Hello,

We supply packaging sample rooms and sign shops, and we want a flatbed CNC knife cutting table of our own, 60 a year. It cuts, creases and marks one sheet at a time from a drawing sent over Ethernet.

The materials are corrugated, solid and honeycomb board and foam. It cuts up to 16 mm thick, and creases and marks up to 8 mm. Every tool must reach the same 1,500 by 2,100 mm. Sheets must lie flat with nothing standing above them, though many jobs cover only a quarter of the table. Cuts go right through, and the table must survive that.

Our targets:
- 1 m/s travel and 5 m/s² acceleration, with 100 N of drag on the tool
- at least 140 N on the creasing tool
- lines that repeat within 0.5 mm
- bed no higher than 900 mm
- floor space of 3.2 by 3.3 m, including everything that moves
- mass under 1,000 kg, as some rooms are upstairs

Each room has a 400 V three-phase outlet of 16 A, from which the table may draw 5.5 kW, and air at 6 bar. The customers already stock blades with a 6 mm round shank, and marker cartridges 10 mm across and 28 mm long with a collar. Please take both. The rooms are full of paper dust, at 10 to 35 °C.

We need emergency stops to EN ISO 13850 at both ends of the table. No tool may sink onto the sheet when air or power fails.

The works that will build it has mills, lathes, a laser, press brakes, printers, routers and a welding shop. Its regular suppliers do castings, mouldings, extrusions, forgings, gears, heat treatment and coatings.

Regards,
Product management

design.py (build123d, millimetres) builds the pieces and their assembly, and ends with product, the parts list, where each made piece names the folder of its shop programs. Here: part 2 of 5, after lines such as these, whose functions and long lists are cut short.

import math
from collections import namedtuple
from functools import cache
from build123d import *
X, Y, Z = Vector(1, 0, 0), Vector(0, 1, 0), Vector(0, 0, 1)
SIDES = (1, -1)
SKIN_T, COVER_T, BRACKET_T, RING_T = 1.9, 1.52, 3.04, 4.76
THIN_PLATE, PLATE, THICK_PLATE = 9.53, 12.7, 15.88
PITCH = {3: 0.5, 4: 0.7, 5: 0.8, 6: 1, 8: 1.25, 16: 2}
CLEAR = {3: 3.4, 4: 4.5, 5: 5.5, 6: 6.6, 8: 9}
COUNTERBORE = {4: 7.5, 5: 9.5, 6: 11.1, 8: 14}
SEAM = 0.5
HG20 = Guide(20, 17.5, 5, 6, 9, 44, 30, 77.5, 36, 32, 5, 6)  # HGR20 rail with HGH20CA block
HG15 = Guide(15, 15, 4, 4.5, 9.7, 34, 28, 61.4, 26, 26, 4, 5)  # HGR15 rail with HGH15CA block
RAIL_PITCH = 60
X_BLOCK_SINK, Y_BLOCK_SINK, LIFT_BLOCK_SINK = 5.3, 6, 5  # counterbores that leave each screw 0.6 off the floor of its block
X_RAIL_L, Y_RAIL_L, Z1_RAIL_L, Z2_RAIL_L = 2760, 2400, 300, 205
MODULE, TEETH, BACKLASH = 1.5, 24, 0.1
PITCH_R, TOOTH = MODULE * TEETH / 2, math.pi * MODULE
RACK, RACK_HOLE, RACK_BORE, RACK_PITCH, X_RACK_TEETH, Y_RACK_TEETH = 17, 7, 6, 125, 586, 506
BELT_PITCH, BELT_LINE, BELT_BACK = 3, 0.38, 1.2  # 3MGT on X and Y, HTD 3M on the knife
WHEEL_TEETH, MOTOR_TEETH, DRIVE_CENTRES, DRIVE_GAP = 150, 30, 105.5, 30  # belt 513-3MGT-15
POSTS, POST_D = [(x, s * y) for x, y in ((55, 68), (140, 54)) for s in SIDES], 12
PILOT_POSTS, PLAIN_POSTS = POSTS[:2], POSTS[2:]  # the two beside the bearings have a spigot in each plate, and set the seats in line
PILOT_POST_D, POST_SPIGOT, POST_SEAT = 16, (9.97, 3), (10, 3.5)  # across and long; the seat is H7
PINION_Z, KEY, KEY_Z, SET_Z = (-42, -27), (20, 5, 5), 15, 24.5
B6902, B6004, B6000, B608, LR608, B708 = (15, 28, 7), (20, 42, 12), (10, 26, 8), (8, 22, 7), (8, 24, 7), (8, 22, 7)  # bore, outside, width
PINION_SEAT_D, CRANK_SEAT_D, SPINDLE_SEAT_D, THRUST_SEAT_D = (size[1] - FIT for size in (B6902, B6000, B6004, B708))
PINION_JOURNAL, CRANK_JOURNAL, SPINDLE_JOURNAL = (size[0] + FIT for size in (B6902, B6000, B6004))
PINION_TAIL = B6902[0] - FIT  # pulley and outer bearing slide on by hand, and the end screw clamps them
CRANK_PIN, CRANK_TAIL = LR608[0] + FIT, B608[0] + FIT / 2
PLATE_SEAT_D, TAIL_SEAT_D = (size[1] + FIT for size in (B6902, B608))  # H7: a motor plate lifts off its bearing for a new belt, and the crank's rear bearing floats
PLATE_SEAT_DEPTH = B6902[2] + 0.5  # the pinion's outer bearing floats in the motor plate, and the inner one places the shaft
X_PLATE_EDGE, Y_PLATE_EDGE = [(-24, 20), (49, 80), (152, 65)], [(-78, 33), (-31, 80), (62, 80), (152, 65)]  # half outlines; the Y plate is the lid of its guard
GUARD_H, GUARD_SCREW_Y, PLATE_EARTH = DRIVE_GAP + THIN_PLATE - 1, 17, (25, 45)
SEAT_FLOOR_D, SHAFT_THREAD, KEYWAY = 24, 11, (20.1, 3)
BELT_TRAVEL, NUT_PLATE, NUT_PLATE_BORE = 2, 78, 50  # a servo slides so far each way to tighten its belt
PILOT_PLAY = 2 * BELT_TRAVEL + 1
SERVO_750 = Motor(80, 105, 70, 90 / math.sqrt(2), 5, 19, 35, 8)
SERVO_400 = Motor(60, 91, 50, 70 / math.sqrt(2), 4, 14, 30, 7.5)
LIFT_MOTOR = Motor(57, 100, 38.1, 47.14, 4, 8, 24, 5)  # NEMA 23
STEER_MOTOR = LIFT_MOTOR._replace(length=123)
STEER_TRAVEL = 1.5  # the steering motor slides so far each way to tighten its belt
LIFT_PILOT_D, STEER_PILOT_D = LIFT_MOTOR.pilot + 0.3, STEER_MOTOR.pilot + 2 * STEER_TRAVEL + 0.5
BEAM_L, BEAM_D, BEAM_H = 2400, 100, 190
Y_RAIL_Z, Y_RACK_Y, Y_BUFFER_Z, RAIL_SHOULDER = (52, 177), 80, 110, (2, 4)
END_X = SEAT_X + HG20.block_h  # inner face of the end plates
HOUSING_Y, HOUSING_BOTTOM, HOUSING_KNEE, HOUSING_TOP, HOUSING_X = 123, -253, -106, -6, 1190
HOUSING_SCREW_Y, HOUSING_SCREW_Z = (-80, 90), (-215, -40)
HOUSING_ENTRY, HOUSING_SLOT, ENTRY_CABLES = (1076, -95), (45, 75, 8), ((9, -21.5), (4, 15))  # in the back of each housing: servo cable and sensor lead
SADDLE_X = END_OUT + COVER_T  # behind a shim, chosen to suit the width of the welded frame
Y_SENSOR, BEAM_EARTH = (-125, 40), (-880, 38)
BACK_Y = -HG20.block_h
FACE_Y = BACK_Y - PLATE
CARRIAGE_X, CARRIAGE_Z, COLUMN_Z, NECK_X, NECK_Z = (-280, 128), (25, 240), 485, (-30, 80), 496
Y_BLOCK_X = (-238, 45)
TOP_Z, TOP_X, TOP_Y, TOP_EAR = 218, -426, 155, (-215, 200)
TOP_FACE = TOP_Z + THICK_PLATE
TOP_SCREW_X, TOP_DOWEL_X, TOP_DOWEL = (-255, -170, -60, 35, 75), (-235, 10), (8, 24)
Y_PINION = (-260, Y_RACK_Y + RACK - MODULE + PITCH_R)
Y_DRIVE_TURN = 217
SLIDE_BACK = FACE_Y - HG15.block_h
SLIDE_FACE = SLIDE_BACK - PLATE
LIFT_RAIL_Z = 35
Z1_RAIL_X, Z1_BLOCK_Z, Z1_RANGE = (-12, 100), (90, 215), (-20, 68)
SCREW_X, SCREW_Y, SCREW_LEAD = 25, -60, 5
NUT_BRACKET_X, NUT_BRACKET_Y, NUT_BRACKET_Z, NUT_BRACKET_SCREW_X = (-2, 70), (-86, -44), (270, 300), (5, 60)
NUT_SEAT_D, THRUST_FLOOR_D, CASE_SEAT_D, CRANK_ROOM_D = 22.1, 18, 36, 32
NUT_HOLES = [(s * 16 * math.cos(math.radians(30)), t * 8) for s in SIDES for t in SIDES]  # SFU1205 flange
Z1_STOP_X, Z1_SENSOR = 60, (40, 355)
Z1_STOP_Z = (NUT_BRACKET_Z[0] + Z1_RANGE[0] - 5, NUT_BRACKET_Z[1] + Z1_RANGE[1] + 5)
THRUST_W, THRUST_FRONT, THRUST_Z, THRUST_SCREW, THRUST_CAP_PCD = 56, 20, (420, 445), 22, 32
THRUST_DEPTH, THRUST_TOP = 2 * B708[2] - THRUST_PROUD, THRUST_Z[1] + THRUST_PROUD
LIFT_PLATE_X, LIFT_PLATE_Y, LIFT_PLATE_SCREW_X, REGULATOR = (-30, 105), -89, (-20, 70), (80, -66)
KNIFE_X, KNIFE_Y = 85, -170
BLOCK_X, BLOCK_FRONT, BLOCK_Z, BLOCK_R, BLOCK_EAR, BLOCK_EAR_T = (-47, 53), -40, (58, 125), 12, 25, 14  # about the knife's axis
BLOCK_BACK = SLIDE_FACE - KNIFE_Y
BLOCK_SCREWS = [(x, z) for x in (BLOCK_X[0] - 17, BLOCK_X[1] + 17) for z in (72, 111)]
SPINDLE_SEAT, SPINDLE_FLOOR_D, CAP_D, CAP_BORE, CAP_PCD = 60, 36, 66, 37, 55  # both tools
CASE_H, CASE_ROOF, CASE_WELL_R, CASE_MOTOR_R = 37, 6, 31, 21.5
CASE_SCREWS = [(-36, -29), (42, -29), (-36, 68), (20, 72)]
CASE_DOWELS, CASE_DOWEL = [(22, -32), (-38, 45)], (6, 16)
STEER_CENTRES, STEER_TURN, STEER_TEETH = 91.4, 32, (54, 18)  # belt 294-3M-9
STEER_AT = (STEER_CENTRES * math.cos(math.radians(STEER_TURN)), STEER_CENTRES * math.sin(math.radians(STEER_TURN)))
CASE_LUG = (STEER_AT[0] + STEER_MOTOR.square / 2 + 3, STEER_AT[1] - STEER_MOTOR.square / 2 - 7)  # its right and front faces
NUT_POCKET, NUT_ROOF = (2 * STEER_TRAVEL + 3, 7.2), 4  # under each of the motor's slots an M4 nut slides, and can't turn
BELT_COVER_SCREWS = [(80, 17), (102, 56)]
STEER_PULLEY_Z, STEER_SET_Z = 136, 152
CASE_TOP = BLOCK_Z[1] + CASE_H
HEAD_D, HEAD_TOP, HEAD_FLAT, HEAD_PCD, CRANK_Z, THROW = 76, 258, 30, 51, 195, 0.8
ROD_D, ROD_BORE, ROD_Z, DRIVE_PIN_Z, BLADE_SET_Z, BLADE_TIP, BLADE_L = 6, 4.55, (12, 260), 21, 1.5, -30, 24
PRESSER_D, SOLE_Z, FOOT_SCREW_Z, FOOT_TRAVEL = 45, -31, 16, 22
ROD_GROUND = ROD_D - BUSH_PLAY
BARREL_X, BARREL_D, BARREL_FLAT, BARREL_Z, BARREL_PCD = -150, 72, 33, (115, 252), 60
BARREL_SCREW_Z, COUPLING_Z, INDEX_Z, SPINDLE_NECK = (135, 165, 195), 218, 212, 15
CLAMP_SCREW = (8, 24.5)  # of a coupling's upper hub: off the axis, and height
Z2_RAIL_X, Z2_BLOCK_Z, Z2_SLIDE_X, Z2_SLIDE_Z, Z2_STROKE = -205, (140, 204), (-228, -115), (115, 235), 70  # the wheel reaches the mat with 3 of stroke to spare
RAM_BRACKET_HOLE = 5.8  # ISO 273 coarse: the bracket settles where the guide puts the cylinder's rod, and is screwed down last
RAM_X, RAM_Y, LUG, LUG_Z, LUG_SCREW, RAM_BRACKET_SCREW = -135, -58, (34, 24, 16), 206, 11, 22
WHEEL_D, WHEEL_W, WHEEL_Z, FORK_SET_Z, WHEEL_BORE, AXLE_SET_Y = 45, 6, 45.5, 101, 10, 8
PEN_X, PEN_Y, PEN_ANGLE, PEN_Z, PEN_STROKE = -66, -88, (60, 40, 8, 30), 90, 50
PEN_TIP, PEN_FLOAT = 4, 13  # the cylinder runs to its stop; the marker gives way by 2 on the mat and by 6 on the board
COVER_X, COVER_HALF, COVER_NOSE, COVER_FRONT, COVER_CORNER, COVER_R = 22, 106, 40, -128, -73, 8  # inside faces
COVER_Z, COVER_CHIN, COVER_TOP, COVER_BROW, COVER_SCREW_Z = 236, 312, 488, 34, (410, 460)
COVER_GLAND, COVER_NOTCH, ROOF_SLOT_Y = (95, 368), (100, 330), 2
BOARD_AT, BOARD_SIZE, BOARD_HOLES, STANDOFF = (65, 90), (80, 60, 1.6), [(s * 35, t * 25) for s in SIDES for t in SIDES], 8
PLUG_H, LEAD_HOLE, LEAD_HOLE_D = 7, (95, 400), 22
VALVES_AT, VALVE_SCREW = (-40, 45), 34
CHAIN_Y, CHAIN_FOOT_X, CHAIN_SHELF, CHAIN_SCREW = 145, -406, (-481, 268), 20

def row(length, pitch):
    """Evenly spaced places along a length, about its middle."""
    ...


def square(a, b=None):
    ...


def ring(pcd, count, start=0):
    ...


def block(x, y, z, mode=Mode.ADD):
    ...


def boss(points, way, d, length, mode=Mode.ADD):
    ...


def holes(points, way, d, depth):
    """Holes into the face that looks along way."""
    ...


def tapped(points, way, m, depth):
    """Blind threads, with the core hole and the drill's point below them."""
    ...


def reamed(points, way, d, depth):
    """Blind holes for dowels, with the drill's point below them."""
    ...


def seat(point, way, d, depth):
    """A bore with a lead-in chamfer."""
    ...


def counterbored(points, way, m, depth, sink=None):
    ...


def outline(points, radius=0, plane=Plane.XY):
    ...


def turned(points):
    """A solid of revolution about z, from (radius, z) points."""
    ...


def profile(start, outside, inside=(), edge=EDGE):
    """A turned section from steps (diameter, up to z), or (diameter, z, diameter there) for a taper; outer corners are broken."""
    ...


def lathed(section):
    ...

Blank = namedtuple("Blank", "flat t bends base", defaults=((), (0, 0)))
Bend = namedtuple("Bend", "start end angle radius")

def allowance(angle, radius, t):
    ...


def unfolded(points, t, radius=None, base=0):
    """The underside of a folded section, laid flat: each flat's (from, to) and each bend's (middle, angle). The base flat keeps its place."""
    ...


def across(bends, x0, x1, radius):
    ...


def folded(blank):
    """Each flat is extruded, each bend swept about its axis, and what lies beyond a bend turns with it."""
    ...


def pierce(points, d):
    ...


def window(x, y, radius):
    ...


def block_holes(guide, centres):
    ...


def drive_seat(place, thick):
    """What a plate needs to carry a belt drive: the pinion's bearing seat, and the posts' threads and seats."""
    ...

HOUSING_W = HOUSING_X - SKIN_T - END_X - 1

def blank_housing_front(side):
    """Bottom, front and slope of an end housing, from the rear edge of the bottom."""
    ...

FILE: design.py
def blank_housing_side(side):
    """Outer wall and back of an end housing."""
    t, low, top = SKIN_T, HOUSING_BOTTOM - SKIN_T, HOUSING_TOP + SKIN_T
    flats, bends = unfolded([(0, 0), (HOUSING_Y, 0), (HOUSING_Y, -HOUSING_W)], t)
    end = flats[-1][1]
    edge = [(low, -HOUSING_Y - t), (HOUSING_KNEE + t / 2, -HOUSING_Y - t), (top, -0.6), (top, end), (low, end)]
    with BuildSketch() as flat:
        add(outline([(-side * z, y) for z, y in edge]))
        pierce([(-side * z, end - THICK_PLATE / 2 + 1) for z in HOUSING_SCREW_Z], CLEAR[4])
        window([-side * (HOUSING_ENTRY[1] + s * HOUSING_SLOT[1] / 2) for s in SIDES], [end + END_X + 1 - HOUSING_ENTRY[0] + s * HOUSING_SLOT[0] / 2 for s in SIDES], HOUSING_SLOT[2])
    return Blank(flat.sketch, t, across(bends, -side * top, -side * low, t), (side * 150, 0))


def make_housing_front_right():
    with BuildPart() as part:
        add(folded(blank_housing_front(1)))
    return part.part


def make_housing_front_left():
    with BuildPart() as part:
        add(folded(blank_housing_front(-1)))
    return part.part


def make_housing_side_right():
    with BuildPart() as part:
        add(folded(blank_housing_side(1)))
    return part.part


def make_housing_side_left():
    with BuildPart() as part:
        add(folded(blank_housing_side(-1)))
    return part.part


HOUSING_LID = (HOUSING_X - SKIN_T - SADDLE_X, HOUSING_Y - BEAM_D - 1)


def make_housing_lid():
    """Shuts a housing's top behind the beam."""
    with BuildPart() as part:
        with BuildSketch():
            RectangleRounded(*HOUSING_LID, 2.5)
        extrude(amount=SKIN_T)
    return part.part


# ================================================================ belt drive
SHAFT_END = DRIVE_GAP + B6902[2]
PINION_SHAFT = profile(PINION_Z[0], [(MODULE * (TEETH + 2), PINION_Z[1]), (22, PINION_Z[1] + 2.5, 19), (19, -B6902[2]), (PINION_JOURNAL, 0), (PINION_JOURNAL, 1, PINION_TAIL), (PINION_TAIL, SHAFT_END - 0.5)])
POST = profile(0, [(POST_D, DRIVE_GAP)], [(CLEAR[6], DRIVE_GAP)])
PILOT_POST = profile(-POST_SPIGOT[1], [(POST_SPIGOT[0], 0), (PILOT_POST_D, DRIVE_GAP), (POST_SPIGOT[0], DRIVE_GAP + POST_SPIGOT[1])], [(CLEAR[6], DRIVE_GAP + POST_SPIGOT[1])])
END_WASHER = profile(0, [(19, 3)], [(CLEAR[6], 3)])


def tooth_gap():
    """The space between two involute teeth, centred on x."""
    base, root, tip = PITCH_R * math.cos(math.radians(20)), PITCH_R - 1.25 * MODULE, PITCH_R + MODULE + 0.2
    involute = lambda r: math.tan(math.acos(base / r)) - math.acos(base / r)
    half = lambda r: (TOOTH / 2 + BACKLASH) / 2 / PITCH_R + involute(r) - involute(PITCH_R)
    flank = [(r * math.cos(half(r)), r * math.sin(half(r))) for r in (base + (tip - base) * (k / 5) ** 1.5 for k in range(6))]
    floor = [(root, 0.4), (root + 0.15, 0.68), (root + 0.4, 0.86)]
    with BuildSketch() as gap:
        with BuildLine():
            for s in SIDES:
                Spline(*[(x, s * y) for x, y in floor + flank])
            Line(floor[0], (root, -floor[0][1]))
            Line(flank[-1], (flank[-1][0], -flank[-1][1]))
        make_face()
    return gap.sketch


def make_pinion_shaft():
    gap = tooth_gap()
    with BuildPart() as part:
        add(lathed(PINION_SHAFT))
        with BuildSketch(Plane.XY.offset(PINION_Z[0])):
            with PolarLocations(0, TEETH, 180 / TEETH):
                add(gap)
        extrude(amount=PINION_Z[1] - PINION_Z[0], mode=Mode.SUBTRACT)
        with BuildSketch(Plane((PINION_TAIL / 2, 0, KEY_Z), x_dir=Z, z_dir=X)):
            SlotOverall(KEYWAY[0], KEY[1])  # DIN 6885 keyway
        extrude(amount=-KEYWAY[1], mode=Mode.SUBTRACT)
        tapped([(0, 0, SHAFT_END - 0.5)], Z, 6, SHAFT_THREAD)
    return part.part


def make_post():
    return lathed(POST)


def make_pilot_post():
    return lathed(PILOT_POST)


def make_end_washer():
    return lathed(END_WASHER)


def motor_plate(motor, edge):
    """Slots and a wide pilot hole leave the motor the travel that tightens the belt."""
    extrude(outline(edge + [(x, -y) for x, y in edge[::-1]], 10), THIN_PLATE)
    seat((0, 0, 0), -Z, PLATE_SEAT_D, PLATE_SEAT_DEPTH)
    holes([(0, 0, 0)], -Z, SEAT_FLOOR_D, THIN_PLATE)
    holes([(DRIVE_CENTRES, 0, 0)], -Z, motor.pilot + PILOT_PLAY, THIN_PLATE)
    holes([(x, y, 0) for x, y in POSTS], -Z, CLEAR[6], THIN_PLATE)
    for x, y in PILOT_POSTS:
        seat((x, y, 0), -Z, *POST_SEAT)
    with BuildSketch() as slots:
        with Locations(*[(DRIVE_CENTRES + x, y) for x, y in square(motor.holes)]):
            SlotCenterToCenter(2 * BELT_TRAVEL, CLEAR[motor.screw])
    extrude(slots.sketch, THIN_PLATE, mode=Mode.SUBTRACT)


def make_motor_nut_plate():
    """Slides with the motor under its plate; tapped for both sizes of servo."""
    with BuildPart() as part:
        with BuildSketch():
            RectangleRounded(NUT_PLATE, NUT_PLATE, 6)
            pierce([(0, 0)], NUT_PLATE_BORE)
            for motor in (SERVO_750, SERVO_400):
                pierce(square(motor.holes), motor.screw)
        extrude(amount=RING_T)
    return part.part


def make_x_motor_plate():
    with BuildPart() as part:
        motor_plate(SERVO_750, X_PLATE_EDGE)
    return part.part


GUARD_ENDS = ((Y_PLATE_EDGE[0][0], -X), (Y_PLATE_EDGE[-1][0], X))


def make_y_motor_plate():
    with BuildPart() as part:
        motor_plate(SERVO_400, Y_PLATE_EDGE)
        holes([(*PLATE_EARTH, 0)], -Z, 4, THIN_PLATE)
        for x, way in GUARD_ENDS:
            tapped([(x, s * GUARD_SCREW_Y, THIN_PLATE / 2) for s in SIDES], way, 4, 9)
    return part.part


def blank_belt_guard():
    """Half of the band round the Y drive; turned over, it is the other half."""
    edge = [(Y_PLATE_EDGE[0][0], SEAM), *Y_PLATE_EDGE, (Y_PLATE_EDGE[-1][0], SEAM)]
    flats, bends = unfolded([(x, y - Y_PLATE_EDGE[1][1]) for x, y in edge], COVER_T, base=2)
    start, end, half = flats[0][0], flats[-1][1], GUARD_H / 2
    with BuildSketch() as flat:
        add(outline([(-half, start), (half, start), (half, end), (-half, end)], 2))
        pierce([(s * (half - THIN_PLATE / 2), v) for s in SIDES for v in (start + GUARD_SCREW_Y - SEAM, end - GUARD_SCREW_Y + SEAM)], CLEAR[4])
    return Blank(flat.sketch, COVER_T, across([bends[k] for k in (0, 3, 1, 2)], -half, half, COVER_T))


def make_belt_guard():
    with BuildPart() as part:
        add(folded(blank_belt_guard()))
    return part.part


# ================================================================ carriage and knife lift
def upright(points, y, radius=3):
    """A plate's outline in x and z, on the face at y that looks to the front."""
    return outline(points, radius, Plane.XZ.offset(-y))


Y_DRIVE = Pos(*Y_PINION, TOP_FACE) * Rot(0, 0, Y_DRIVE_TURN)
Y_BLOCK_SCREWS = block_holes(HG20, [(x, z) for x in Y_BLOCK_X for z in Y_RAIL_Z])
Z1_BLOCK_SCREWS = block_holes(HG15, [(x, z) for x in Z1_RAIL_X for z in Z1_BLOCK_Z])
Z2_BLOCK_SCREWS = block_holes(HG15, [(Z2_RAIL_X, z) for z in Z2_BLOCK_Z])
LIFT_RAILS = [(x, Z1_RAIL_L) for x in Z1_RAIL_X] + [(Z2_RAIL_X, Z2_RAIL_L)]
LIFT_RAIL_SCREWS = [(x, LIFT_RAIL_Z + length / 2 + z) for x, length in LIFT_RAILS for z in row(length, RAIL_PITCH)]
THRUST_SCREWS = [(SCREW_X + s * THRUST_SCREW, sum(THRUST_Z) / 2) for s in SIDES]
PEN_SCREWS = [(PEN_X + s * 8, PEN_Z + 28) for s in SIDES]
PLATE_MID = (BACK_Y + FACE_Y) / 2
TOP_MID = TOP_Z + THICK_PLATE / 2


def make_carriage_plate():
    (left, right), (low, high), column = CARRIAGE_X, CARRIAGE_Z, COVER_X - COVER_HALF
    edge = [(left, low), (right, low), (right, COLUMN_Z), (NECK_X[1], COLUMN_Z), (NECK_X[1], NECK_Z), (NECK_X[0], NECK_Z), (NECK_X[0], COLUMN_Z), (column, COLUMN_Z), (column, high), (left, high)]
    front = lambda points: [(x, FACE_Y, z) for x, z in points]
    with BuildPart() as part:
        extrude(upright(edge, FACE_Y), PLATE, dir=Y)
        counterbored(front(Y_BLOCK_SCREWS), -Y, 5, PLATE, Y_BLOCK_SINK)
        counterbored(front([(x, TOP_MID) for x in TOP_SCREW_X]), -Y, 6, PLATE)
        holes(front([(x, TOP_MID) for x in TOP_DOWEL_X]), -Y, TOP_DOWEL[0], PLATE)
        holes(front(LIFT_RAIL_SCREWS), -Y, 4, PLATE)
        holes(front(THRUST_SCREWS + PEN_SCREWS), -Y, 5, PLATE)
        holes(front([(Z1_STOP_X, z) for z in Z1_STOP_Z]), -Y, 6, PLATE)
        holes(front([Z1_SENSOR]), -Y, 12, PLATE)  # M12x1 sensor
        holes(front([LEAD_HOLE]), -Y, LEAD_HOLE_D, PLATE)
        tapped([(x, PLATE_MID, NECK_Z) for x in LIFT_PLATE_SCREW_X], Z, 5, 12)
        tapped([(RAM_X + s * RAM_BRACKET_SCREW, PLATE_MID, high) for s in SIDES], Z, 5, 12)
        for s in SIDES:
            tapped([(COVER_X + s * COVER_HALF, PLATE_MID, z) for z in COVER_SCREW_Z], X * s, 4, 10)
    return part.part


VALVE_SCREWS = [(VALVES_AT[0], VALVES_AT[1] + s * VALVE_SCREW) for s in SIDES]
BOARD_SCREWS = [(BOARD_AT[0] + x, BOARD_AT[1] + y) for x, y in BOARD_HOLES]
CHAIN_BRACKET_SCREWS = [(CHAIN_FOOT_X + 2, CHAIN_Y + s * CHAIN_SCREW) for s in SIDES]


def make_top_plate():
    edge = [(TOP_X, BACK_Y), (CARRIAGE_X[1], BACK_Y), (CARRIAGE_X[1], TOP_Y), (TOP_EAR[0] + 35, TOP_Y), TOP_EAR, (TOP_X, TOP_EAR[1])]
    top = lambda points: [(x, y, TOP_FACE) for x, y in points]
    with BuildPart() as part:
        extrude(outline(edge, 4, Plane.XY.offset(TOP_Z)), THICK_PLATE)
        drive_seat(Y_DRIVE, THICK_PLATE)
        holes(top([Y_SENSOR]), Z, 12, THICK_PLATE)  # M12x1 sensor
        holes(top(CHAIN_BRACKET_SCREWS), Z, 5, THICK_PLATE)
        holes(top(VALVE_SCREWS), Z, 4, THICK_PLATE)
        holes(top(BOARD_SCREWS), Z, 3, THICK_PLATE)
        tapped([(x, BACK_Y, TOP_MID) for x in TOP_SCREW_X], -Y, 6, 16)
        reamed([(x, BACK_Y, TOP_MID) for x in TOP_DOWEL_X], -Y, TOP_DOWEL[0], TOP_DOWEL[1] - PLATE + 1)
    return part.part


def make_knife_slide():
    left, right, wide = Z1_RAIL_X[0] - 20, KNIFE_X + BLOCK_X[1] + BLOCK_EAR, Z1_RAIL_X[1] + 20
    low, shoulder, top = BLOCK_Z[0], Z1_BLOCK_Z[1] + 22, NUT_BRACKET_Z[0]
    edge = [(left, low), (right, low), (right, BLOCK_Z[1]), (wide, BLOCK_Z[1]), (wide, shoulder), (NUT_BRACKET_X[1], shoulder), (NUT_BRACKET_X[1], top), (NUT_BRACKET_X[0] - 3, top), (NUT_BRACKET_X[0] - 3, shoulder), (left, shoulder)]
    with BuildPart() as part:
        extrude(upright(edge, SLIDE_FACE), PLATE, dir=Y)
        counterbored([(x, SLIDE_FACE, z) for x, z in Z1_BLOCK_SCREWS], -Y, 4, PLATE, LIFT_BLOCK_SINK)
        holes([(KNIFE_X + x, SLIDE_FACE, z) for x, z in BLOCK_SCREWS], -Y, 6, PLATE)
        tapped([(x, SLIDE_FACE + PLATE / 2, top) for x in NUT_BRACKET_SCREW_X], Z, 5, 12)
    return part.part


def make_nut_bracket():
    """About the ball screw's axis, on its lower face."""
    high = NUT_BRACKET_Z[1] - NUT_BRACKET_Z[0]
    with BuildPart() as part:
        extrude(outline([(x - SCREW_X, y - SCREW_Y) for x, y in zip(NUT_BRACKET_X + NUT_BRACKET_X[::-1], (NUT_BRACKET_Y[0],) * 2 + (NUT_BRACKET_Y[1],) * 2)], 2), high)
        seat((0, 0, high), Z, NUT_SEAT_D, high)
        holes([(x, y, high) for x, y in NUT_HOLES], Z, 4, high)
        counterbored([(x - SCREW_X, SLIDE_FACE + PLATE / 2 - SCREW_Y, high) for x in NUT_BRACKET_SCREW_X], Z, 5, high, 9)
    return part.part


def make_thrust_block():
    """About the ball screw's axis, on its upper face."""
    high, back = THRUST_Z[1] - THRUST_Z[0], FACE_Y - SCREW_Y
    with BuildPart() as part:
        extrude(outline([(-THRUST_W / 2, -THRUST_FRONT), (THRUST_W / 2, -THRUST_FRONT), (THRUST_W / 2, back), (-THRUST_W / 2, back)], 1.5), -high)
        seat((0, 0, 0), Z, THRUST_SEAT_D, THRUST_DEPTH)
        holes([(0, 0, 0)], Z, THRUST_FLOOR_D, high)
        tapped([(x, y, 0) for x, y in ring(THRUST_CAP_PCD, 4, 45)], Z, 3, 7)
        holes([(s * THRUST_SCREW, back, -high / 2) for s in SIDES], Y, CLEAR[5], back + THRUST_FRONT)
    return part.part


def make_thrust_cap():
    with BuildPart() as part:
        with BuildSketch():
            RectangleRounded(32, 32, 4)
            pierce([(0, 0)], THRUST_FLOOR_D)
            pierce(ring(THRUST_CAP_PCD, 4, 45), CLEAR[3])
        extrude(amount=BRACKET_T)
    return part.part


def make_lift_motor_plate():
    """About the ball screw's axis."""
    (left, right), front, back = (x - SCREW_X for x in LIFT_PLATE_X), LIFT_PLATE_Y - SCREW_Y, BACK_Y - SCREW_Y
    with BuildPart() as part:
        extrude(outline([(left, front), (right, front), (right, back), (left, back)], 4), THIN_PLATE)
        holes([(0, 0, THIN_PLATE)], Z, LIFT_PILOT_D, THIN_PLATE)  # NEMA 23
        holes([(x, y, THIN_PLATE) for x, y in square(LIFT_MOTOR.holes)], Z, 4, THIN_PLATE)
        holes([(x - SCREW_X, PLATE_MID - SCREW_Y, THIN_PLATE) for x in LIFT_PLATE_SCREW_X], Z, CLEAR[5], THIN_PLATE)
        holes([(REGULATOR[0] - SCREW_X, REGULATOR[1] - SCREW_Y, THIN_PLATE)], Z, 8, THIN_PLATE)
    return part.part


# ================================================================ knife: about its axis, heights from the gantry's origin
# The hollow rod, holder, spool and blade weigh 63 g: at 18,000 strokes a minute they ask 180 N of the track roller (C 2.9 kN), which lasts 9,000 hours.
# The crank is the motor's own shaft, in two bearings; its web balances the roller and half of what strokes.
# Three bushes keep the rod's own frequency over twice the stroke's; the lowest guides the holder itself.
TUBE_THREAD = (BLOCK_Z[0] + SPINDLE_SEAT - 1, BLOCK_Z[0] + SPINDLE_SEAT + 11)  # M20x1 for the KMK 4 lock nut
DRIVE_PIN_D, DRIVE_PIN_HOLE = 3, 2.98  # the holder is tight on the pin, which also lies captive between the tube's bore and the foot
TUBE_Z = (8, CASE_TOP - CASE_ROOF)
BUSH, NOSE_BUSH = (ROD_D, 9, 10), (10, 16, 8)  # ISO 2795: bore, outside, length
BUSH_Z = (TUBE_Z[1] - BUSH[2], HEAD_TOP - BUSH[2])
ROD_WAY, TUBE_ROOM, PIN_SLOT, TUBE_FLAT = 7, (13, 118), (8, 3.05), (7, STEER_SET_Z - 4)
PIN_WINDOW = (8, 2.7)  # behind the drive pin, and too narrow for it: a forked anvil backs the holder as the pin is pressed in, and a drift drives it out
HEAD_BODY_Z, HEAD_ROOM, NIPPLE_THREAD = 222, (30, 226), 8
SPOOL_D, SPOOL_FLANGE, SPOOL_LEAD, SPOOL_WAIST, SPOOL_HUB, SPOOL_BORE = 22, 2.5, 1.5, 8, 10, ROD_D + 0.02
HOLDER_D, HOLDER_Z, HOLDER_COLLAR, BLADE_SEAT = NOSE_BUSH[0] - 0.03, (-2, 30), (12, 5), (ROD_D + 0.02, ROD_Z[0])
FOOT_BORE, FOOT_FLOOR, FOOT_SLIDE, FOOT_SPOT, GUIDE_SLOT = 14, SOLE_Z + 4, 26.15, (8.5, 21), (4.2, 10.5)  # the last two: width and distance from the axis
Spring = namedtuple("Spring", "wire outer coils free fitted")
FOOT_SPRING = Spring(1.4, 23, 4, 44, TUBE_Z[0] - FOOT_FLOOR)  # 8 to 26 N
# Along the crank, from the knife's axis to the rear
ROLLER_Z, CRANK_LAND, WEB_Z, WEB_D, WEB_FLAT, CRANK_SHOULDER, CRANK_SEAT = 4.5, 11, (12, 16.5), 28, 7, 13, 18.5
STATOR, STATOR_Z, WINDING_D, IRON_Z = (20, 38), (35, 65), 34, (39, 52)
ROTOR_Z, ROTOR_HUB, CRANK_NECK = (37, 57), 11, 9.95  # the rotor stops on the neck's shoulder, and the rear bearing on the rotor's hub
MOTOR_D, MOTOR_NOSE, MOTOR_END, MOTOR_FLAT, MOTOR_GLAND_Z, MOTOR_TIES, MOTOR_CAP_PCD = 58, 17, 67, 27.5, 58, 36, 48
TAIL_END, WAVE_H, CAP_FLANGE, CAP_BOSS = MOTOR_END + B608[2], 1.5, 73, (30, 78)


def journal(thread):
    """A spindle's bearing seats, and the thread above them."""
    return [(SPINDLE_JOURNAL, thread[0] - 1), (SPINDLE_JOURNAL, thread[0], B6004[0]), (B6004[0], thread[1])]


STEERING_TUBE = profile(TUBE_Z[0], [(26, BLOCK_Z[0]), *journal(TUBE_THREAD), (18, STEER_PULLEY_Z), (14.97, TUBE_Z[1])],
                        [(NOSE_BUSH[1], TUBE_Z[0] + NOSE_BUSH[2]), TUBE_ROOM, (TUBE_ROOM[0], TUBE_ROOM[1] + 1.8, ROD_WAY), (ROD_WAY, BUSH_Z[0]), (BUSH[1], TUBE_Z[1])])
OSCILLATOR_HEAD = profile(CASE_TOP - 5, [(CASE_SEAT_D - 0.05, CASE_TOP), (HEAD_D, HEAD_BODY_Z), (HEAD_D, 236, 56), (56, HEAD_TOP)], [HEAD_ROOM, (ROD_WAY, BUSH_Z[1]), (BUSH[1], HEAD_TOP)])
SPOOL_GAP = (LR608[1] + 0.05) / 2  # grease fills the play
SPOOL_RIM, SPOOL_FACE = SPOOL_GAP + SPOOL_FLANGE, SPOOL_D - 2 * SPOOL_LEAD
SPOOL_PIN_Z, SPOOL_TOP = SPOOL_RIM + 3, SPOOL_RIM + 6
SPOOL = profile(-SPOOL_RIM, [(SPOOL_D, -SPOOL_GAP - SPOOL_LEAD), (SPOOL_D, -SPOOL_GAP, SPOOL_FACE), (SPOOL_WAIST, SPOOL_GAP), (SPOOL_FACE, SPOOL_GAP + SPOOL_LEAD, SPOOL_D), (SPOOL_D, SPOOL_RIM), (SPOOL_HUB, SPOOL_TOP)],
                [(SPOOL_BORE, SPOOL_TOP)], 0)
CRANK = profile(ROLLER_Z, [(CRANK_SHOULDER, WEB_Z[0]), (WEB_D, WEB_Z[1]), (CRANK_SHOULDER, CRANK_SEAT), (CRANK_JOURNAL, CRANK_SEAT + B6000[2]), (CRANK_JOURNAL, CRANK_SEAT + B6000[2] + 1, CRANK_NECK),
                           (CRANK_NECK, ROTOR_Z[0]), (CRANK_TAIL, TAIL_END)], edge=0.3)
MOTOR_HOUSING = profile(MOTOR_NOSE, [(CRANK_ROOM_D - 0.04, HEAD_FLAT), (MOTOR_D, MOTOR_END)], [(B6000[1] - 4, CRANK_SEAT), (CRANK_SEAT_D, CRANK_SEAT + B6000[2] + 1), (B6000[1] + 2, STATOR_Z[0] - 1), (STATOR[1] + 0.04, MOTOR_END)])
MOTOR_CAP = profile(STATOR_Z[1] + 0.5, [(STATOR[1] + 0.01, MOTOR_END), (MOTOR_D, CAP_FLANGE), CAP_BOSS], [(TAIL_SEAT_D, TAIL_END + WAVE_H), (0, CAP_BOSS[1])])
BLADE_HOLDER = profile(HOLDER_Z[0], [HOLDER_COLLAR, (HOLDER_D, HOLDER_Z[1])], [BLADE_SEAT, (BLADE_SEAT[0], BLADE_SEAT[1] + 1, ROD_D), (ROD_D, HOLDER_Z[1])], 0.3)
# The foot rides on the sheet and strips it off the blade, which cuts 20 deep. Lifted, it covers the tip; it comes off by its screw for a new blade.
PRESSER_FOOT = profile(SOLE_Z, [(34, SOLE_Z + 5.5, PRESSER_D), (PRESSER_D, 21), (PRESSER_D, 28, 38)], [(FOOT_BORE, FOOT_FLOOR), (FOOT_SLIDE, 28)])
BEARING_SPACER = profile(0, [(B6004[1] - 0.1, SPINDLE_SEAT - 2 * B6004[2])], [(SPINDLE_FLOOR_D, SPINDLE_SEAT - 2 * B6004[2])])


def make_knife_block():
    (left, right), (low, high), ear = BLOCK_X, BLOCK_Z, BLOCK_BACK - BLOCK_EAR_T
    with BuildPart() as part:
        with BuildSketch(Plane.XY.offset(low)) as plan:
            add(outline([(left, BLOCK_FRONT), (right, BLOCK_FRONT), (right, ear), (right + BLOCK_EAR, ear), (right + BLOCK_EAR, BLOCK_BACK), (left - BLOCK_EAR, BLOCK_BACK), (left - BLOCK_EAR, ear), (left, ear)]))
            fillet(plan.vertices().group_by(Axis.Y)[0], BLOCK_R)
            fillet([v for v in plan.vertices() if abs(v.Y - ear) < 0.01 and left - 1 < v.X < right + 1], 10)
        extrude(amount=high - low)
        seat((0, 0, low), -Z, SPINDLE_SEAT_D, SPINDLE_SEAT)
        holes([(0, 0, low)], -Z, SPINDLE_FLOOR_D, high - low)
        tapped([(x, y, low) for x, y in ring(CAP_PCD, 3, 90)], -Z, 4, 10)
        tapped([(x, y, high) for x, y in CASE_SCREWS], Z, 5, 12)
        reamed([(x, y, high) for x, y in CASE_DOWELS], Z, CASE_DOWEL[0], CASE_DOWEL[1] / 2 + 1)
        holes([(x, BLOCK_BACK, z) for x, z in BLOCK_SCREWS], Y, CLEAR[6], BLOCK_EAR_T)
    return part.part


def belt_hull(big, small, centres):
    """Two circles on x and the tangents between them."""
    lean = math.asin((big - small) / centres)
    touch = lambda x, r, s: (x + r * math.sin(lean), s * r * math.cos(lean))
    with BuildSketch() as hull:
        with BuildLine():
            ThreePointArc(touch(0, big, 1), (-big, 0), touch(0, big, -1))
            ThreePointArc(touch(centres, small, 1), (centres + small, 0), touch(centres, small, -1))
            for s in SIDES:
                Line(touch(0, big, s), touch(centres, small, s))
        make_face()
    return hull.sketch


STEER_SCREWS = [(STEER_AT[0] + x, STEER_AT[1] + y) for x, y in square(STEER_MOTOR.holes)]

def make_belt_case():
    (left, right), low, (lug, front), back = BLOCK_X, BLOCK_Z[1], CASE_LUG, BLOCK_BACK - 2
    well = Rot(0, 0, STEER_TURN) * belt_hull(CASE_WELL_R, CASE_MOTOR_R, STEER_CENTRES)
    with BuildPart() as part:
        with BuildSketch(Plane.XY.offset(low)) as plan:
            add(outline([(left, BLOCK_FRONT), (right, BLOCK_FRONT), (right, front - 24), (right + 36, front), (lug, front), (lug, back), (left, back)]))
            fillet([v for v in plan.vertices() if v.X < lug - 1 and v.Y < back - 1], BLOCK_R)
            fillet([v for v in plan.vertices() if v.X > lug - 0.01 or v.Y > back - 0.01], 5)
        extrude(amount=CASE_H)
        extrude(Plane.XY.offset(low) * well, CASE_H - CASE_ROOF, dir=Z, mode=Mode.SUBTRACT)
        seat((0, 0, CASE_TOP), Z, CASE_SEAT_D, CASE_ROOF)
        holes([(*STEER_AT, CASE_TOP)], Z, STEER_PILOT_D, CASE_ROOF)  # NEMA 23, with travel to tighten the belt
        holes([(x, y, CASE_TOP) for x, y in ring(HEAD_PCD, 3, 270)], Z, CLEAR[4], CASE_ROOF)
        counterbored([(x, y, CASE_TOP) for x, y in CASE_SCREWS], Z, 5, CASE_H, 11)
        for size, high in ((NUT_POCKET, CASE_H - NUT_ROOF), ((2 * STEER_TRAVEL, CLEAR[STEER_MOTOR.screw]), CASE_H)):
            with BuildSketch(Plane.XY.offset(low)), Locations(*STEER_SCREWS):
                SlotCenterToCenter(*size, rotation=STEER_TURN)
            extrude(amount=high, mode=Mode.SUBTRACT)
        tapped([(x, y, low) for x, y in BELT_COVER_SCREWS], -Z, 4, 9)
        reamed([(x, y, low) for x, y in CASE_DOWELS], -Z, CASE_DOWEL[0], CASE_DOWEL[1] / 2 + 1)
        holes([(left, 0, STEER_SET_Z)], -X, 5, -left - CASE_WELL_R + 1)  # M5 index sensor
    return part.part


def make_belt_cover():
    """Shuts the belt case where it overhangs the knife block."""
    left, (right, front), back = BLOCK_X[1] + 0.5, CASE_LUG, BLOCK_BACK - BLOCK_EAR_T - 1
    with BuildPart() as part:
        with BuildSketch():
            add(outline([(left, front - 20), (left + 32, front), (right, front), (right, back), (left + 9, back), (left, back - 9)], 3))
            pierce(BELT_COVER_SCREWS, CLEAR[4])
        extrude(amount=BRACKET_T)
    return part.part


def make_bearing_cap():
    with BuildPart() as part:
        with BuildSketch():
            Circle(CAP_D / 2)
            pierce([(0, 0)], CAP_BORE)
            pierce(ring(CAP_PCD, 3, 90), CLEAR[4])
        extrude(amount=RING_T)
    return part.part


def make_bearing_spacer():
    return lathed(BEARING_SPACER)


def make_steering_tube():
    with BuildPart() as part:
        add(lathed(STEERING_TUBE))
        with BuildSketch(Plane((0, 13, DRIVE_PIN_Z), x_dir=Z, z_dir=Y)):
            SlotOverall(*PIN_SLOT)  # the rod's drive pin strokes here, well clear of both ends
        extrude(amount=-8, mode=Mode.SUBTRACT)
        with BuildSketch(Plane((0, -GUIDE_SLOT[1], FOOT_SCREW_Z + FOOT_TRAVEL / 2), x_dir=Z, z_dir=-Y)):
            SlotOverall(FOOT_TRAVEL + 4, GUIDE_SLOT[0])  # the foot's screw slides here
        extrude(amount=4, mode=Mode.SUBTRACT)
        with BuildSketch(Plane((0, -GUIDE_SLOT[1], DRIVE_PIN_Z), x_dir=Z, z_dir=Y)):
            SlotOverall(*PIN_WINDOW)
        extrude(amount=GUIDE_SLOT[1], mode=Mode.SUBTRACT)
        block((TUBE_FLAT[0], 9), (-6, 6), (TUBE_FLAT[1], CASE_TOP), Mode.SUBTRACT)  # flat for the pulley's set screw
    return part.part


def make_knife_rod():
    with BuildPart() as part:
        boss([(0, 0, ROD_Z[0])], Z, ROD_GROUND, ROD_Z[1] - ROD_Z[0])
        holes([(0, 0, ROD_Z[1])], Z, ROD_BORE, ROD_Z[1] - ROD_Z[0])
        holes([(0, ROD_D / 2, DRIVE_PIN_Z)], Y, DRIVE_PIN_D, ROD_D)
        holes([(0, ROD_D / 2, CRANK_Z + SPOOL_PIN_Z)], Y, 2, ROD_D)
    return part.part


def make_blade_holder():
    with BuildPart() as part:
        add(lathed(BLADE_HOLDER))
        holes([(0, 6, DRIVE_PIN_Z)], Y, DRIVE_PIN_HOLE, 12)
        holes([(6, 0, BLADE_SET_Z)], X, 3, 6)
    return part.part


def make_spool():
    with BuildPart() as part:
        add(lathed(SPOOL))
        holes([(0, SPOOL_HUB / 2, SPOOL_PIN_Z)], Y, 2, SPOOL_HUB)
    return part.part


def make_crank():
    with BuildPart() as part:
        add(lathed(CRANK))
        holes([(0, 0, ROLLER_Z)], -Z, CRANK_SHOULDER + 1, WEB_Z[0] - ROLLER_Z)
        boss([(THROW, 0, ROLLER_Z)], Z, CRANK_PIN, LR608[2])
        boss([(THROW, 0, WEB_Z[0])], -Z, CRANK_LAND, WEB_Z[0] - ROLLER_Z - LR608[2])
        block((WEB_FLAT, WEB_D), (-WEB_D, WEB_D), WEB_Z, Mode.SUBTRACT)
    return part.part


def make_motor_housing():
    with BuildPart() as part:
        add(lathed(MOTOR_HOUSING))
        block((-MOTOR_D, -MOTOR_FLAT), (-MOTOR_D, MOTOR_D), (HEAD_FLAT, MOTOR_END), Mode.SUBTRACT)
        holes([(-MOTOR_FLAT, 0, MOTOR_GLAND_Z)], -X, 12, MOTOR_FLAT - 10)  # M12x1.5 gland
        holes([(x, y, MOTOR_END) for x, y in square(MOTOR_TIES)], Z, CLEAR[3], MOTOR_END - HEAD_FLAT)
        tapped([(x, y, MOTOR_END) for x, y in ring(MOTOR_CAP_PCD, 2, 90)], Z, 3, 8)
    return part.part


def make_motor_cap():
    with BuildPart() as part:
        add(lathed(MOTOR_CAP))
        holes([(x, y, CAP_FLANGE) for x, y in square(MOTOR_TIES) + ring(MOTOR_CAP_PCD, 2, 90)], Z, CLEAR[3], CAP_FLANGE - MOTOR_END)
    return part.part


def make_oscillator_head():
    with BuildPart() as part:
        add(lathed(OSCILLATOR_HEAD))
        block((-HEAD_D / 2, HEAD_D / 2), (HEAD_FLAT, HEAD_D), (CASE_TOP, HEAD_TOP), Mode.SUBTRACT)
        seat((0, HEAD_FLAT, CRANK_Z), Y, CRANK_ROOM_D, HEAD_FLAT - ROLLER_Z + 0.5)
        tapped([(x, HEAD_FLAT, CRANK_Z + z) for x, z in square(MOTOR_TIES)], Y, 3, 8)
        tapped([(x, y, CASE_TOP) for x, y in ring(HEAD_PCD, 3, 270)], -Z, 4, 8)
        holes([(-HEAD_D / 2, 0, CRANK_Z)], -X, 6, NIPPLE_THREAD)  # grease nipple
        holes([(-HEAD_D / 2, 0, CRANK_Z)], -X, 6 - PITCH[6], HEAD_D / 2 - 10)
    return part.part


def make_presser_foot():
    with BuildPart() as part:
        add(lathed(PRESSER_FOOT))
        holes([(0, -PRESSER_D / 2, FOOT_SCREW_Z)], -Y, FOOT_SPOT[0], PRESSER_D / 2 - FOOT_SPOT[1])
        holes([(0, -PRESSER_D / 2, FOOT_SCREW_Z)], -Y, 4, 12)
    return part.part


def coil(spring):
    return lathed(profile(0, [(spring.outer, spring.fitted)], [(spring.outer - 2 * spring.wire, spring.fitted)], 0))


def make_foot_spring():
    return coil(FOOT_SPRING)


# ================================================================ creaser and pen
SPINDLE_THREAD = (BARREL_Z[0] + SPINDLE_SEAT - 1, BARREL_Z[0] + SPINDLE_SEAT + 11)  # M20x1 for the KMK 4 lock nut
SPINDLE_NOSE, SPINDLE_TAIL = 92, 7.98
FORK_SOCKET, FORK_SLOT, FORK_FLAT = (12, SPINDLE_NOSE + 19), (WHEEL_D + 10, WHEEL_W + 0.35), (5, FORK_SET_Z - 4)
BARREL = profile(BARREL_Z[0], [(BARREL_D, BARREL_Z[1])], [(SPINDLE_SEAT_D, BARREL_Z[0] + SPINDLE_SEAT), (SPINDLE_FLOOR_D, BARREL_Z[1])], 0.8)
CREASER_SPINDLE = profile(SPINDLE_NOSE, [(26, BARREL_Z[0]), *journal(SPINDLE_THREAD), (SPINDLE_NECK, COUPLING_Z), (SPINDLE_TAIL, COUPLING_Z + 13)], [FORK_SOCKET, (0, COUPLING_Z + 13)])
WHEEL_FORK = profile(WHEEL_Z - 9, [(26, SPINDLE_NOSE), (11.97, SPINDLE_NOSE + 16)], edge=0.8)
CREASING_WHEEL = profile(-WHEEL_W / 2, [(WHEEL_D - 8, -0.6, WHEEL_D), (WHEEL_D, 0.6), (WHEEL_D, WHEEL_W / 2, WHEEL_D - 8)], [(WHEEL_BORE, WHEEL_W / 2)], 0.3)
MARKER_D, MARKER_HEAD, MARKER_Z = 9.95, 12, (26, 32)  # the marker's head lies on the cap's floor
PEN_HOLDER_D, PEN_HOLDER_TOP, PEN_POCKET, PEN_CAP_D, PEN_CAP_Z, PEN_CAP_SET_Z = 16, 70, (10, 57), 28, (16, 46), 38
PEN_SPRING = Spring(0.5, 8, 12, 37, PEN_POCKET[1] - MARKER_Z[1])  # 1.3 to 2.7 N
PEN_HOLDER = profile(MARKER_Z[0], [(PEN_HOLDER_D - 0.05, PEN_HOLDER_TOP)], [(MARKER_HEAD + 0.1, MARKER_Z[1] + PEN_FLOAT), PEN_POCKET, (6, PEN_HOLDER_TOP)], 0.3)
PEN_CAP = profile(PEN_CAP_Z[0], [(18, MARKER_Z[0], PEN_CAP_D), (PEN_CAP_D, PEN_CAP_Z[1])], [(MARKER_D + 0.15, MARKER_Z[0]), (PEN_HOLDER_D, PEN_CAP_Z[1])])  # its nose rides on sheets over 10 thick


def make_creaser_slide():
    (left, right), (low, high) = Z2_SLIDE_X, Z2_SLIDE_Z
    with BuildPart() as part:
        extrude(upright([(left, low), (right, low), (right, high), (left, high)], SLIDE_FACE), PLATE, dir=Y)
        counterbored([(x, SLIDE_FACE, z) for x, z in Z2_BLOCK_SCREWS + [(RAM_X + s * LUG_SCREW, LUG_Z + LUG[2] / 2) for s in SIDES]], -Y, 4, PLATE, LIFT_BLOCK_SINK)
        holes([(BARREL_X, SLIDE_FACE, z) for z in BARREL_SCREW_Z], -Y, CLEAR[5], PLATE)
    return part.part


def make_ram_lug():
    wide, deep, high = LUG
    with BuildPart() as part:
        block((-wide / 2, wide / 2), (0, deep), (0, high))
        holes([(0, RAM_Y - SLIDE_BACK, high)], Z, 8, high)
        holes([(s * LUG_SCREW, 0, high / 2) for s in SIDES], -Y, 4, deep)
    return part.part


def make_ram_bracket():
    with BuildPart() as part:
        extrude(outline([(-30, -18), (30, -18), (30, BACK_Y - RAM_Y), (-30, BACK_Y - RAM_Y)], 3), PLATE)
        holes([(0, 0, PLATE)], Z, 22, PLATE)  # M22x1.5 nose of an ISO 6432 cylinder
        holes([(s * RAM_BRACKET_SCREW, PLATE_MID - RAM_Y, PLATE) for s in SIDES], Z, RAM_BRACKET_HOLE, PLATE)
    return part.part


def make_creaser_barrel():
    with BuildPart() as part:
        add(lathed(BARREL))
        block((-BARREL_D / 2, BARREL_D / 2), (BARREL_FLAT, BARREL_D), BARREL_Z, Mode.SUBTRACT)
        tapped([(0, BARREL_FLAT, z) for z in BARREL_SCREW_Z], Y, 5, 8.5)
        tapped([(x, y, BARREL_Z[0]) for x, y in ring(CAP_PCD, 3, 270)], -Z, 4, 10)
        tapped([(x, y, BARREL_Z[1]) for x, y in ring(BARREL_PCD, 4, 45)], Z, 4, 10)
        holes([(BARREL_D / 2, 0, INDEX_Z)], X, 5, BARREL_D / 2)  # M5 index sensor
        holes([(BARREL_D / 2, CLAMP_SCREW[0], COUPLING_Z + CLAMP_SCREW[1])], X, 6.6, BARREL_D / 2)  # for the key, in line with the coupling's screw
    return part.part


def make_creaser_spindle():
    with BuildPart() as part:
        add(lathed(CREASER_SPINDLE))
        holes([(13, 0, FORK_SET_Z)], X, 5, 13)
        tapped([(SPINDLE_NECK / 2, 0, INDEX_Z)], X, 3, 7)  # the screw that the index sensor sees
    return part.part


def make_wheel_fork():
    with BuildPart() as part:
        add(lathed(WHEEL_FORK))
        with BuildSketch(Plane((0, 0, WHEEL_Z), x_dir=Z, z_dir=X)):
            SlotOverall(*FORK_SLOT)
        extrude(amount=13, both=True, mode=Mode.SUBTRACT)
        holes([(0, 13, WHEEL_Z)], Y, 6, 26)
        holes([(0, AXLE_SET_Y, WHEEL_Z - 9)], -Z, 3, 9)
        block((FORK_FLAT[0], 7), (-6, 6), (FORK_FLAT[1], SPINDLE_NOSE + 16), Mode.SUBTRACT)  # flat for the set screw
    return part.part


def make_creasing_wheel():
    return lathed(CREASING_WHEEL)


def make_pen_bracket():
    reach, high, wall, wide = PEN_ANGLE
    with BuildPart() as part:
        extrude(outline([(0, 0), (0, high), (-wall, high), (-wall, wall), (-reach, wall), (-reach, 0)], plane=Plane.YZ), wide / 2, both=True)
        holes([(0, PEN_Y - FACE_Y, wall)], Z, 16, wall)  # M16x1.5 nose of an ISO 6432 cylinder
        holes([(x - PEN_X, 0, z - PEN_Z) for x, z in PEN_SCREWS], Y, CLEAR[5], wall)
    return part.part


def make_pen_holder():
    return lathed(PEN_HOLDER)


def make_pen_cap():
    with BuildPart() as part:
        add(lathed(PEN_CAP))
        holes([(0, -PEN_CAP_D / 2, PEN_CAP_SET_Z)], -Y, 4, PEN_CAP_D / 2)
    return part.part


def make_pen_spring():
    return coil(PEN_SPRING)


# ================================================================ head cover and board
COVER_PLAN = [(-COVER_HALF, TOP_Y), (-COVER_HALF, COVER_CORNER), (-COVER_NOSE, COVER_FRONT), (COVER_NOSE, COVER_FRONT), (COVER_HALF, COVER_CORNER), (COVER_HALF, TOP_Y)]
CHEEK = math.atan2(COVER_CORNER - COVER_FRONT, COVER_HALF - COVER_NOSE)


def brow_height(y):
    """The underside of the roof, which curves down to the nose."""
    return COVER_TOP - COVER_BROW + math.sqrt(COVER_BROW**2 - min(max(COVER_FRONT + COVER_BROW - y, 0), COVER_BROW) ** 2)


def blank_head_cover():
    """Nose, cheeks and sides in one strip: x of the flat is the height, y runs round the head from right to left."""
    flats, bends = unfolded([(-x, COVER_FRONT - y) for x, y in COVER_PLAN[::-1]], COVER_T, COVER_R, base=2)
    (cheek, corner), (side, end) = flats[3:]
    at = lambda y: end - TOP_Y + y
    start = COVER_FRONT + COVER_R * (1 - math.cos(CHEEK)) - COVER_T * math.cos(CHEEK)
    rise = [cheek + (COVER_FRONT + COVER_BROW * (1 - math.cos(k * math.pi / 16)) - start) / math.sin(CHEEK) for k in range(2, 9)]
    top = [(COVER_TOP - COVER_BROW - 2, cheek)] + [(brow_height(start + (v - cheek) * math.sin(CHEEK)), v) for v in rise] + [(COVER_TOP, end - 2), (COVER_TOP - 2, end)]
    chin = lambda y: [(COVER_Z, at(y)), (COVER_CHIN, at(y))]
    notch = [(COVER_NOTCH[1], end), (COVER_NOTCH[1], at(COVER_NOTCH[0])), (COVER_Z, at(COVER_NOTCH[0]))]
    with BuildSketch() as flat:
        add(outline(top + notch + chin(BACK_Y + 1) + [(z, -v) for z, v in (top + [(COVER_Z, end)] + chin(FACE_Y))[::-1]]))
        pierce([(z, s * at(PLATE_MID)) for z in COVER_SCREW_Z for s in SIDES], CLEAR[4])
        pierce([(COVER_GLAND[1], -at(COVER_GLAND[0]))], 16.2)
    return Blank(flat.sketch, COVER_T, across([bends[k] for k in (0, 3, 1, 2)], COVER_CHIN, COVER_TOP, COVER_R), (400, 0))


def make_head_cover():
    with BuildPart() as part:
        add(folded(blank_head_cover()))
    return part.part


def blank_head_roof():
    """Brow, top and back in one strip, from the brow's crest: y of the flat runs to the rear."""
    crest, half = COVER_FRONT + COVER_BROW, COVER_HALF + COVER_T
    brow, length = allowance(90, COVER_BROW, COVER_T), TOP_Y - crest
    flats, bends = unfolded([(0, 0), (length, 0), (length, COVER_Z - COVER_TOP)], COVER_T)
    width = lambda y: min(COVER_NOSE + (y - COVER_FRONT) / math.tan(CHEEK) + COVER_T / math.sin(CHEEK), half)
    edge = [(width(crest - (COVER_BROW + COVER_T / 2) * math.sin(k * math.pi / 16)), -brow * k / 8) for k in range(8, -1, -1)]
    edge = [(edge[0][0], -brow - 2), *edge, (half, COVER_CORNER - crest), (half, flats[-1][1])]
    with BuildSketch() as flat:
        add(outline(edge + [(-x, v) for x, v in edge[::-1]]))
        window([x - COVER_X + s * 2 for x, s in zip(LIFT_PLATE_X, (-1, 1))], (LIFT_PLATE_Y - 2 - crest, ROOF_SLOT_Y - crest), 5)  # lift motor and hoses
    return Blank(flat.sketch, COVER_T, [Bend((-half, -brow / 2), (half, -brow / 2), -90, COVER_BROW), *across(bends, -half, half, COVER_T)], (0, 200))


def make_head_roof():
    with BuildPart() as part:
        add(folded(blank_head_roof()))
    return part.part


def make_head_board():
    with BuildPart() as part:
        with BuildSketch():
            Rectangle(*BOARD_SIZE[:2])
            pierce(BOARD_HOLES, 3.2)
        extrude(amount=BOARD_SIZE[2])
    return part.part


# ================================================================ bought parts
HEADS = {
    "ISO4762": {3: (5.5, 3, 2.5), 4: (7, 4, 3), 5: (8.5, 5, 4), 6: (10, 6, 5), 8: (13, 8, 6)},
    "ISO7380": {3: (5.7, 1.65, 2), 4: (7.6, 2.2, 2.5), 5: (9.5, 2.75, 3), 6: (10.5, 3.3, 4)},
    "ISO10642": {4: (8.96, 0, 2.5)},
    "ISO4026": {3: (3, 0, 1.5), 4: (4, 0, 2), 5: (5, 0, 2.5)},
}


def hexagon(flats, z, high, mode=Mode.ADD):
    with BuildSketch(Plane.XY.offset(z)) as sketch:
        RegularPolygon(flats / 2, 6, major_radius=False)
    extrude(sketch.sketch, high, mode=mode)


@cache
def make_screw(name):
    standard, size = name.split(" M")
    m, length = map(int, size.split("x"))
    d, high, key = HEADS[standard][m]
    head = {"ISO4762": [(m / 2, 0), (d / 2, 0), (d / 2, 0.9 * high), (0.45 * d, high)], "ISO7380": [(m / 2, 0), (d / 2, 0), (d / 2, 0.15 * high), (0.42 * d, 0.55 * high), (0.22 * d, high)],
            "ISO10642": [(m / 2, (m - d) / 2), (d / 2, 0)], "ISO4026": [(m / 2, 0)]}[standard]
    with BuildPart() as part:
        add(turned([(0, -length), (0.38 * m, -length), (m / 2, 0.12 * m - length), *head, (0, high)]))
        hexagon(key, high, -0.35 * m if standard == "ISO7380" else -0.52 * m, Mode.SUBTRACT)
    return part.part


def make_nut(m, flats, high):
    with BuildPart() as part:
        hexagon(flats, 0, high)
        holes([(0, 0, high)], Z, m, high)
    return part.part


def make_round(start, outside, inside=()):
    return lathed(profile(start, outside, inside, 0.3))


def make_dowel(d, length):
    return lathed(profile(0, [(d, length)], edge=d / 10))


def make_bearing(size, inner, land=0.25):
    bore, outside, wide = size
    middle = bore + 0.32 * (outside - bore)
    return lathed(profile(0, [(middle, wide)], [(bore, wide)], 0.3) if inner else profile(0, [(outside, wide)], [(middle + 2 * land, wide)], 0.3))


def rail_section(guide, play=0):
    half, high = guide.rail_w / 2 + play, guide.rail_h + play
    side = [(half, 0), (half, 0.25 * high), (half - 2, 0.4 * high), (half - 2, 0.55 * high - 2 * play), (half, 0.7 * high - 2 * play), (half, 0.92 * high), (half - 1.2, high)]
    return outline(side + [(-y, z) for y, z in side[::-1]], plane=Plane.YZ)


def make_rail(guide, length):
    with BuildPart() as part:
        extrude(rail_section(guide), length / 2, both=True)
        mouths = [(x, 0, guide.rail_h) for x in row(length, RAIL_PITCH)]
        holes(mouths, Z, guide.hole, guide.rail_h)
        holes(mouths, Z, COUNTERBORE[guide.screw], guide.rail_h - guide.seat)
    return part.part


def make_guide_block(guide):
    half, wide = guide.block_l / 2, guide.block_w / 2
    with BuildPart() as part:
        block((12 - half, half - 12), (-wide, wide), (4.5, guide.block_h))
        block((-half, half), (0.6 - wide, wide - 0.6), (4.5, guide.block_h - 1))  # end caps and wipers
        extrude(rail_section(guide, 0.02), half, both=True, mode=Mode.SUBTRACT)
        holes([(x, y, guide.block_h) for x, y in square(guide.along, guide.across)], Z, guide.tap, guide.thread)
    return part.part


RACK_LEAN = math.tan(math.radians(20))
RACK_ROOT = TOOTH / 4 - 1.25 * MODULE * RACK_LEAN


def rack_end(teeth):
    return teeth / 2 * TOOTH - RACK_ROOT


def make_rack(teeth, holes_over):
    gap = [(RACK_ROOT, RACK - 2.25 * MODULE), (TOOTH / 4 + MODULE * RACK_LEAN, RACK)]
    tooth = gap + [(TOOTH - x, y) for x, y in gap[::-1]]
    edge = [((k - teeth / 2) * TOOTH + x, y) for k in range(teeth) for x, y in tooth]
    with BuildPart() as part:
        add(Solid.extrude(Face(Wire.make_polygon([(edge[-1][0], 0), *edge[::-1], (edge[0][0], 0)])), Z * RACK), clean=False)
        with Locations(*[(x, RACK_HOLE) for x in row(holes_over, RACK_PITCH)]):
            add(turned([(0, 0), (RACK_BORE / 2, 0), (RACK_BORE / 2, RACK - 5.5), (COUNTERBORE[5] / 2, RACK - 5.5), (COUNTERBORE[5] / 2, RACK), (0, RACK)]), clean=False, mode=Mode.SUBTRACT)
    return part.part


def make_motor(motor):
    half, relief, plug = motor.square / 2, motor.square - motor.holes + 1.8 * motor.screw + 2, motor.square > 58
    with BuildPart() as part:
        extrude(outline([(half, half), (-half, half), (-half, -half), (half, -half)], 4), motor.length)
        with Locations(*[(x, y, motor.flange) for x, y in square(motor.square)]):
            Box(relief, relief, motor.length, align=(Align.CENTER, Align.CENTER, Align.MIN), mode=Mode.SUBTRACT)
        if plug:
            block((-12, 12), (half, half + 14), (motor.length - 45, motor.length - 8))
        boss([(0, 0, 0)], -Z, motor.pilot, 2)
        holes([(x, y, motor.flange) for x, y in square(motor.holes)], Z, CLEAR[motor.screw] + 0.8, motor.flange)
        boss([(0, 0, -2)], Z, motor.shaft + 0.1, 32, Mode.SUBTRACT)
    return part.part


def make_motor_shaft(d, out):
    with BuildPart() as part:
        add(make_round(-out, [(d, 29.9)]))
        block((d / 2 - 1, d), (-d, d), (-out, -4), Mode.SUBTRACT)
    return part.part


def make_round_motor():
    with BuildPart() as part:
        add(make_round(-3, [(SPINDLE_FLOOR_D - 0.05, 0), (BARREL_D, 8), (48, 38), (46, 40), (48, 84), (20, 90), (16, 106, 9)], [(8.1, 30), (0, 106)]))
        holes([(x, y, 8) for x, y in ring(BARREL_PCD, 4, 45)], Z, CLEAR[4], 8)
    return part.part


def pulley_r(teeth):
    return teeth * BELT_PITCH / 2 / math.pi - BELT_LINE


def toothed(teeth, low, high):
    with BuildSketch(Plane.XY.offset(low)) as rim:
        Circle(pulley_r(teeth))
        pierce(ring(2 * pulley_r(teeth) - 0.6, teeth), 1.8)
    extrude(rim.sketch, high - low)


def make_drive_pulley():
    with BuildPart() as part:
        toothed(WHEEL_TEETH, 2, 19)
        for z, way in ((2, -Z), (19, Z)):
            holes([(0, 0, z)], way, 2 * pulley_r(WHEEL_TEETH) - 14, 5.5)
        holes([(x, y, 19) for x, y in ring(82, 6)], Z, 30, 17)
        add(make_round(0, [(19, 1), (32, DRIVE_GAP - 1), (19, DRIVE_GAP)]))
        holes([(0, 0, DRIVE_GAP)], Z, B6902[0] + 0.02, DRIVE_GAP)
        block((0, 9.8), (-KEY[1] / 2 - 0.01, KEY[1] / 2 + 0.01), (0, DRIVE_GAP), Mode.SUBTRACT)
    return part.part


def make_pulley(teeth, bore, wide, hub_d, set_z):
    """Flanged, with its set screw's thread along x."""
    flange = 2 * pulley_r(teeth) + 4
    with BuildPart() as part:
        toothed(teeth, 1, wide + 1)
        boss([(0, 0, 0), (0, 0, wide + 1)], Z, flange, 1)
        boss([(0, 0, wide + 2)], Z, hub_d, set_z + 1.5 - wide)
        boss([(0, 0, 0)], Z, bore + 0.02, 40, Mode.SUBTRACT)
        holes([(hub_d / 2, 0, set_z)], X, 4, hub_d / 2)
    return part.part


def make_belt(teeth, centres, wide):
    big, small = map(pulley_r, teeth)
    with BuildPart() as part:
        extrude(belt_hull(big + BELT_BACK, small + BELT_BACK, centres), wide, dir=Z)
        extrude(belt_hull(big, small, centres), wide, dir=Z, mode=Mode.SUBTRACT)
    return part.part


def make_key():
    with BuildPart() as part:
        with BuildSketch(Plane((PINION_TAIL / 2 - KEYWAY[1], 0, KEY_Z), x_dir=Z, z_dir=X)):
            SlotOverall(*KEY[:2])
        extrude(amount=KEY[2])
    return part.part


def make_ball_nut():
    with BuildPart() as part:
        add(make_round(-27, [(22, 0), (42, 8)], [(12.06, 8)]))
        block((-30, 30), (-15, 15), (-30, 10), Mode.INTERSECT)
        holes([(x, y, 8) for x, y in NUT_HOLES], Z, CLEAR[4], 8)
    return part.part
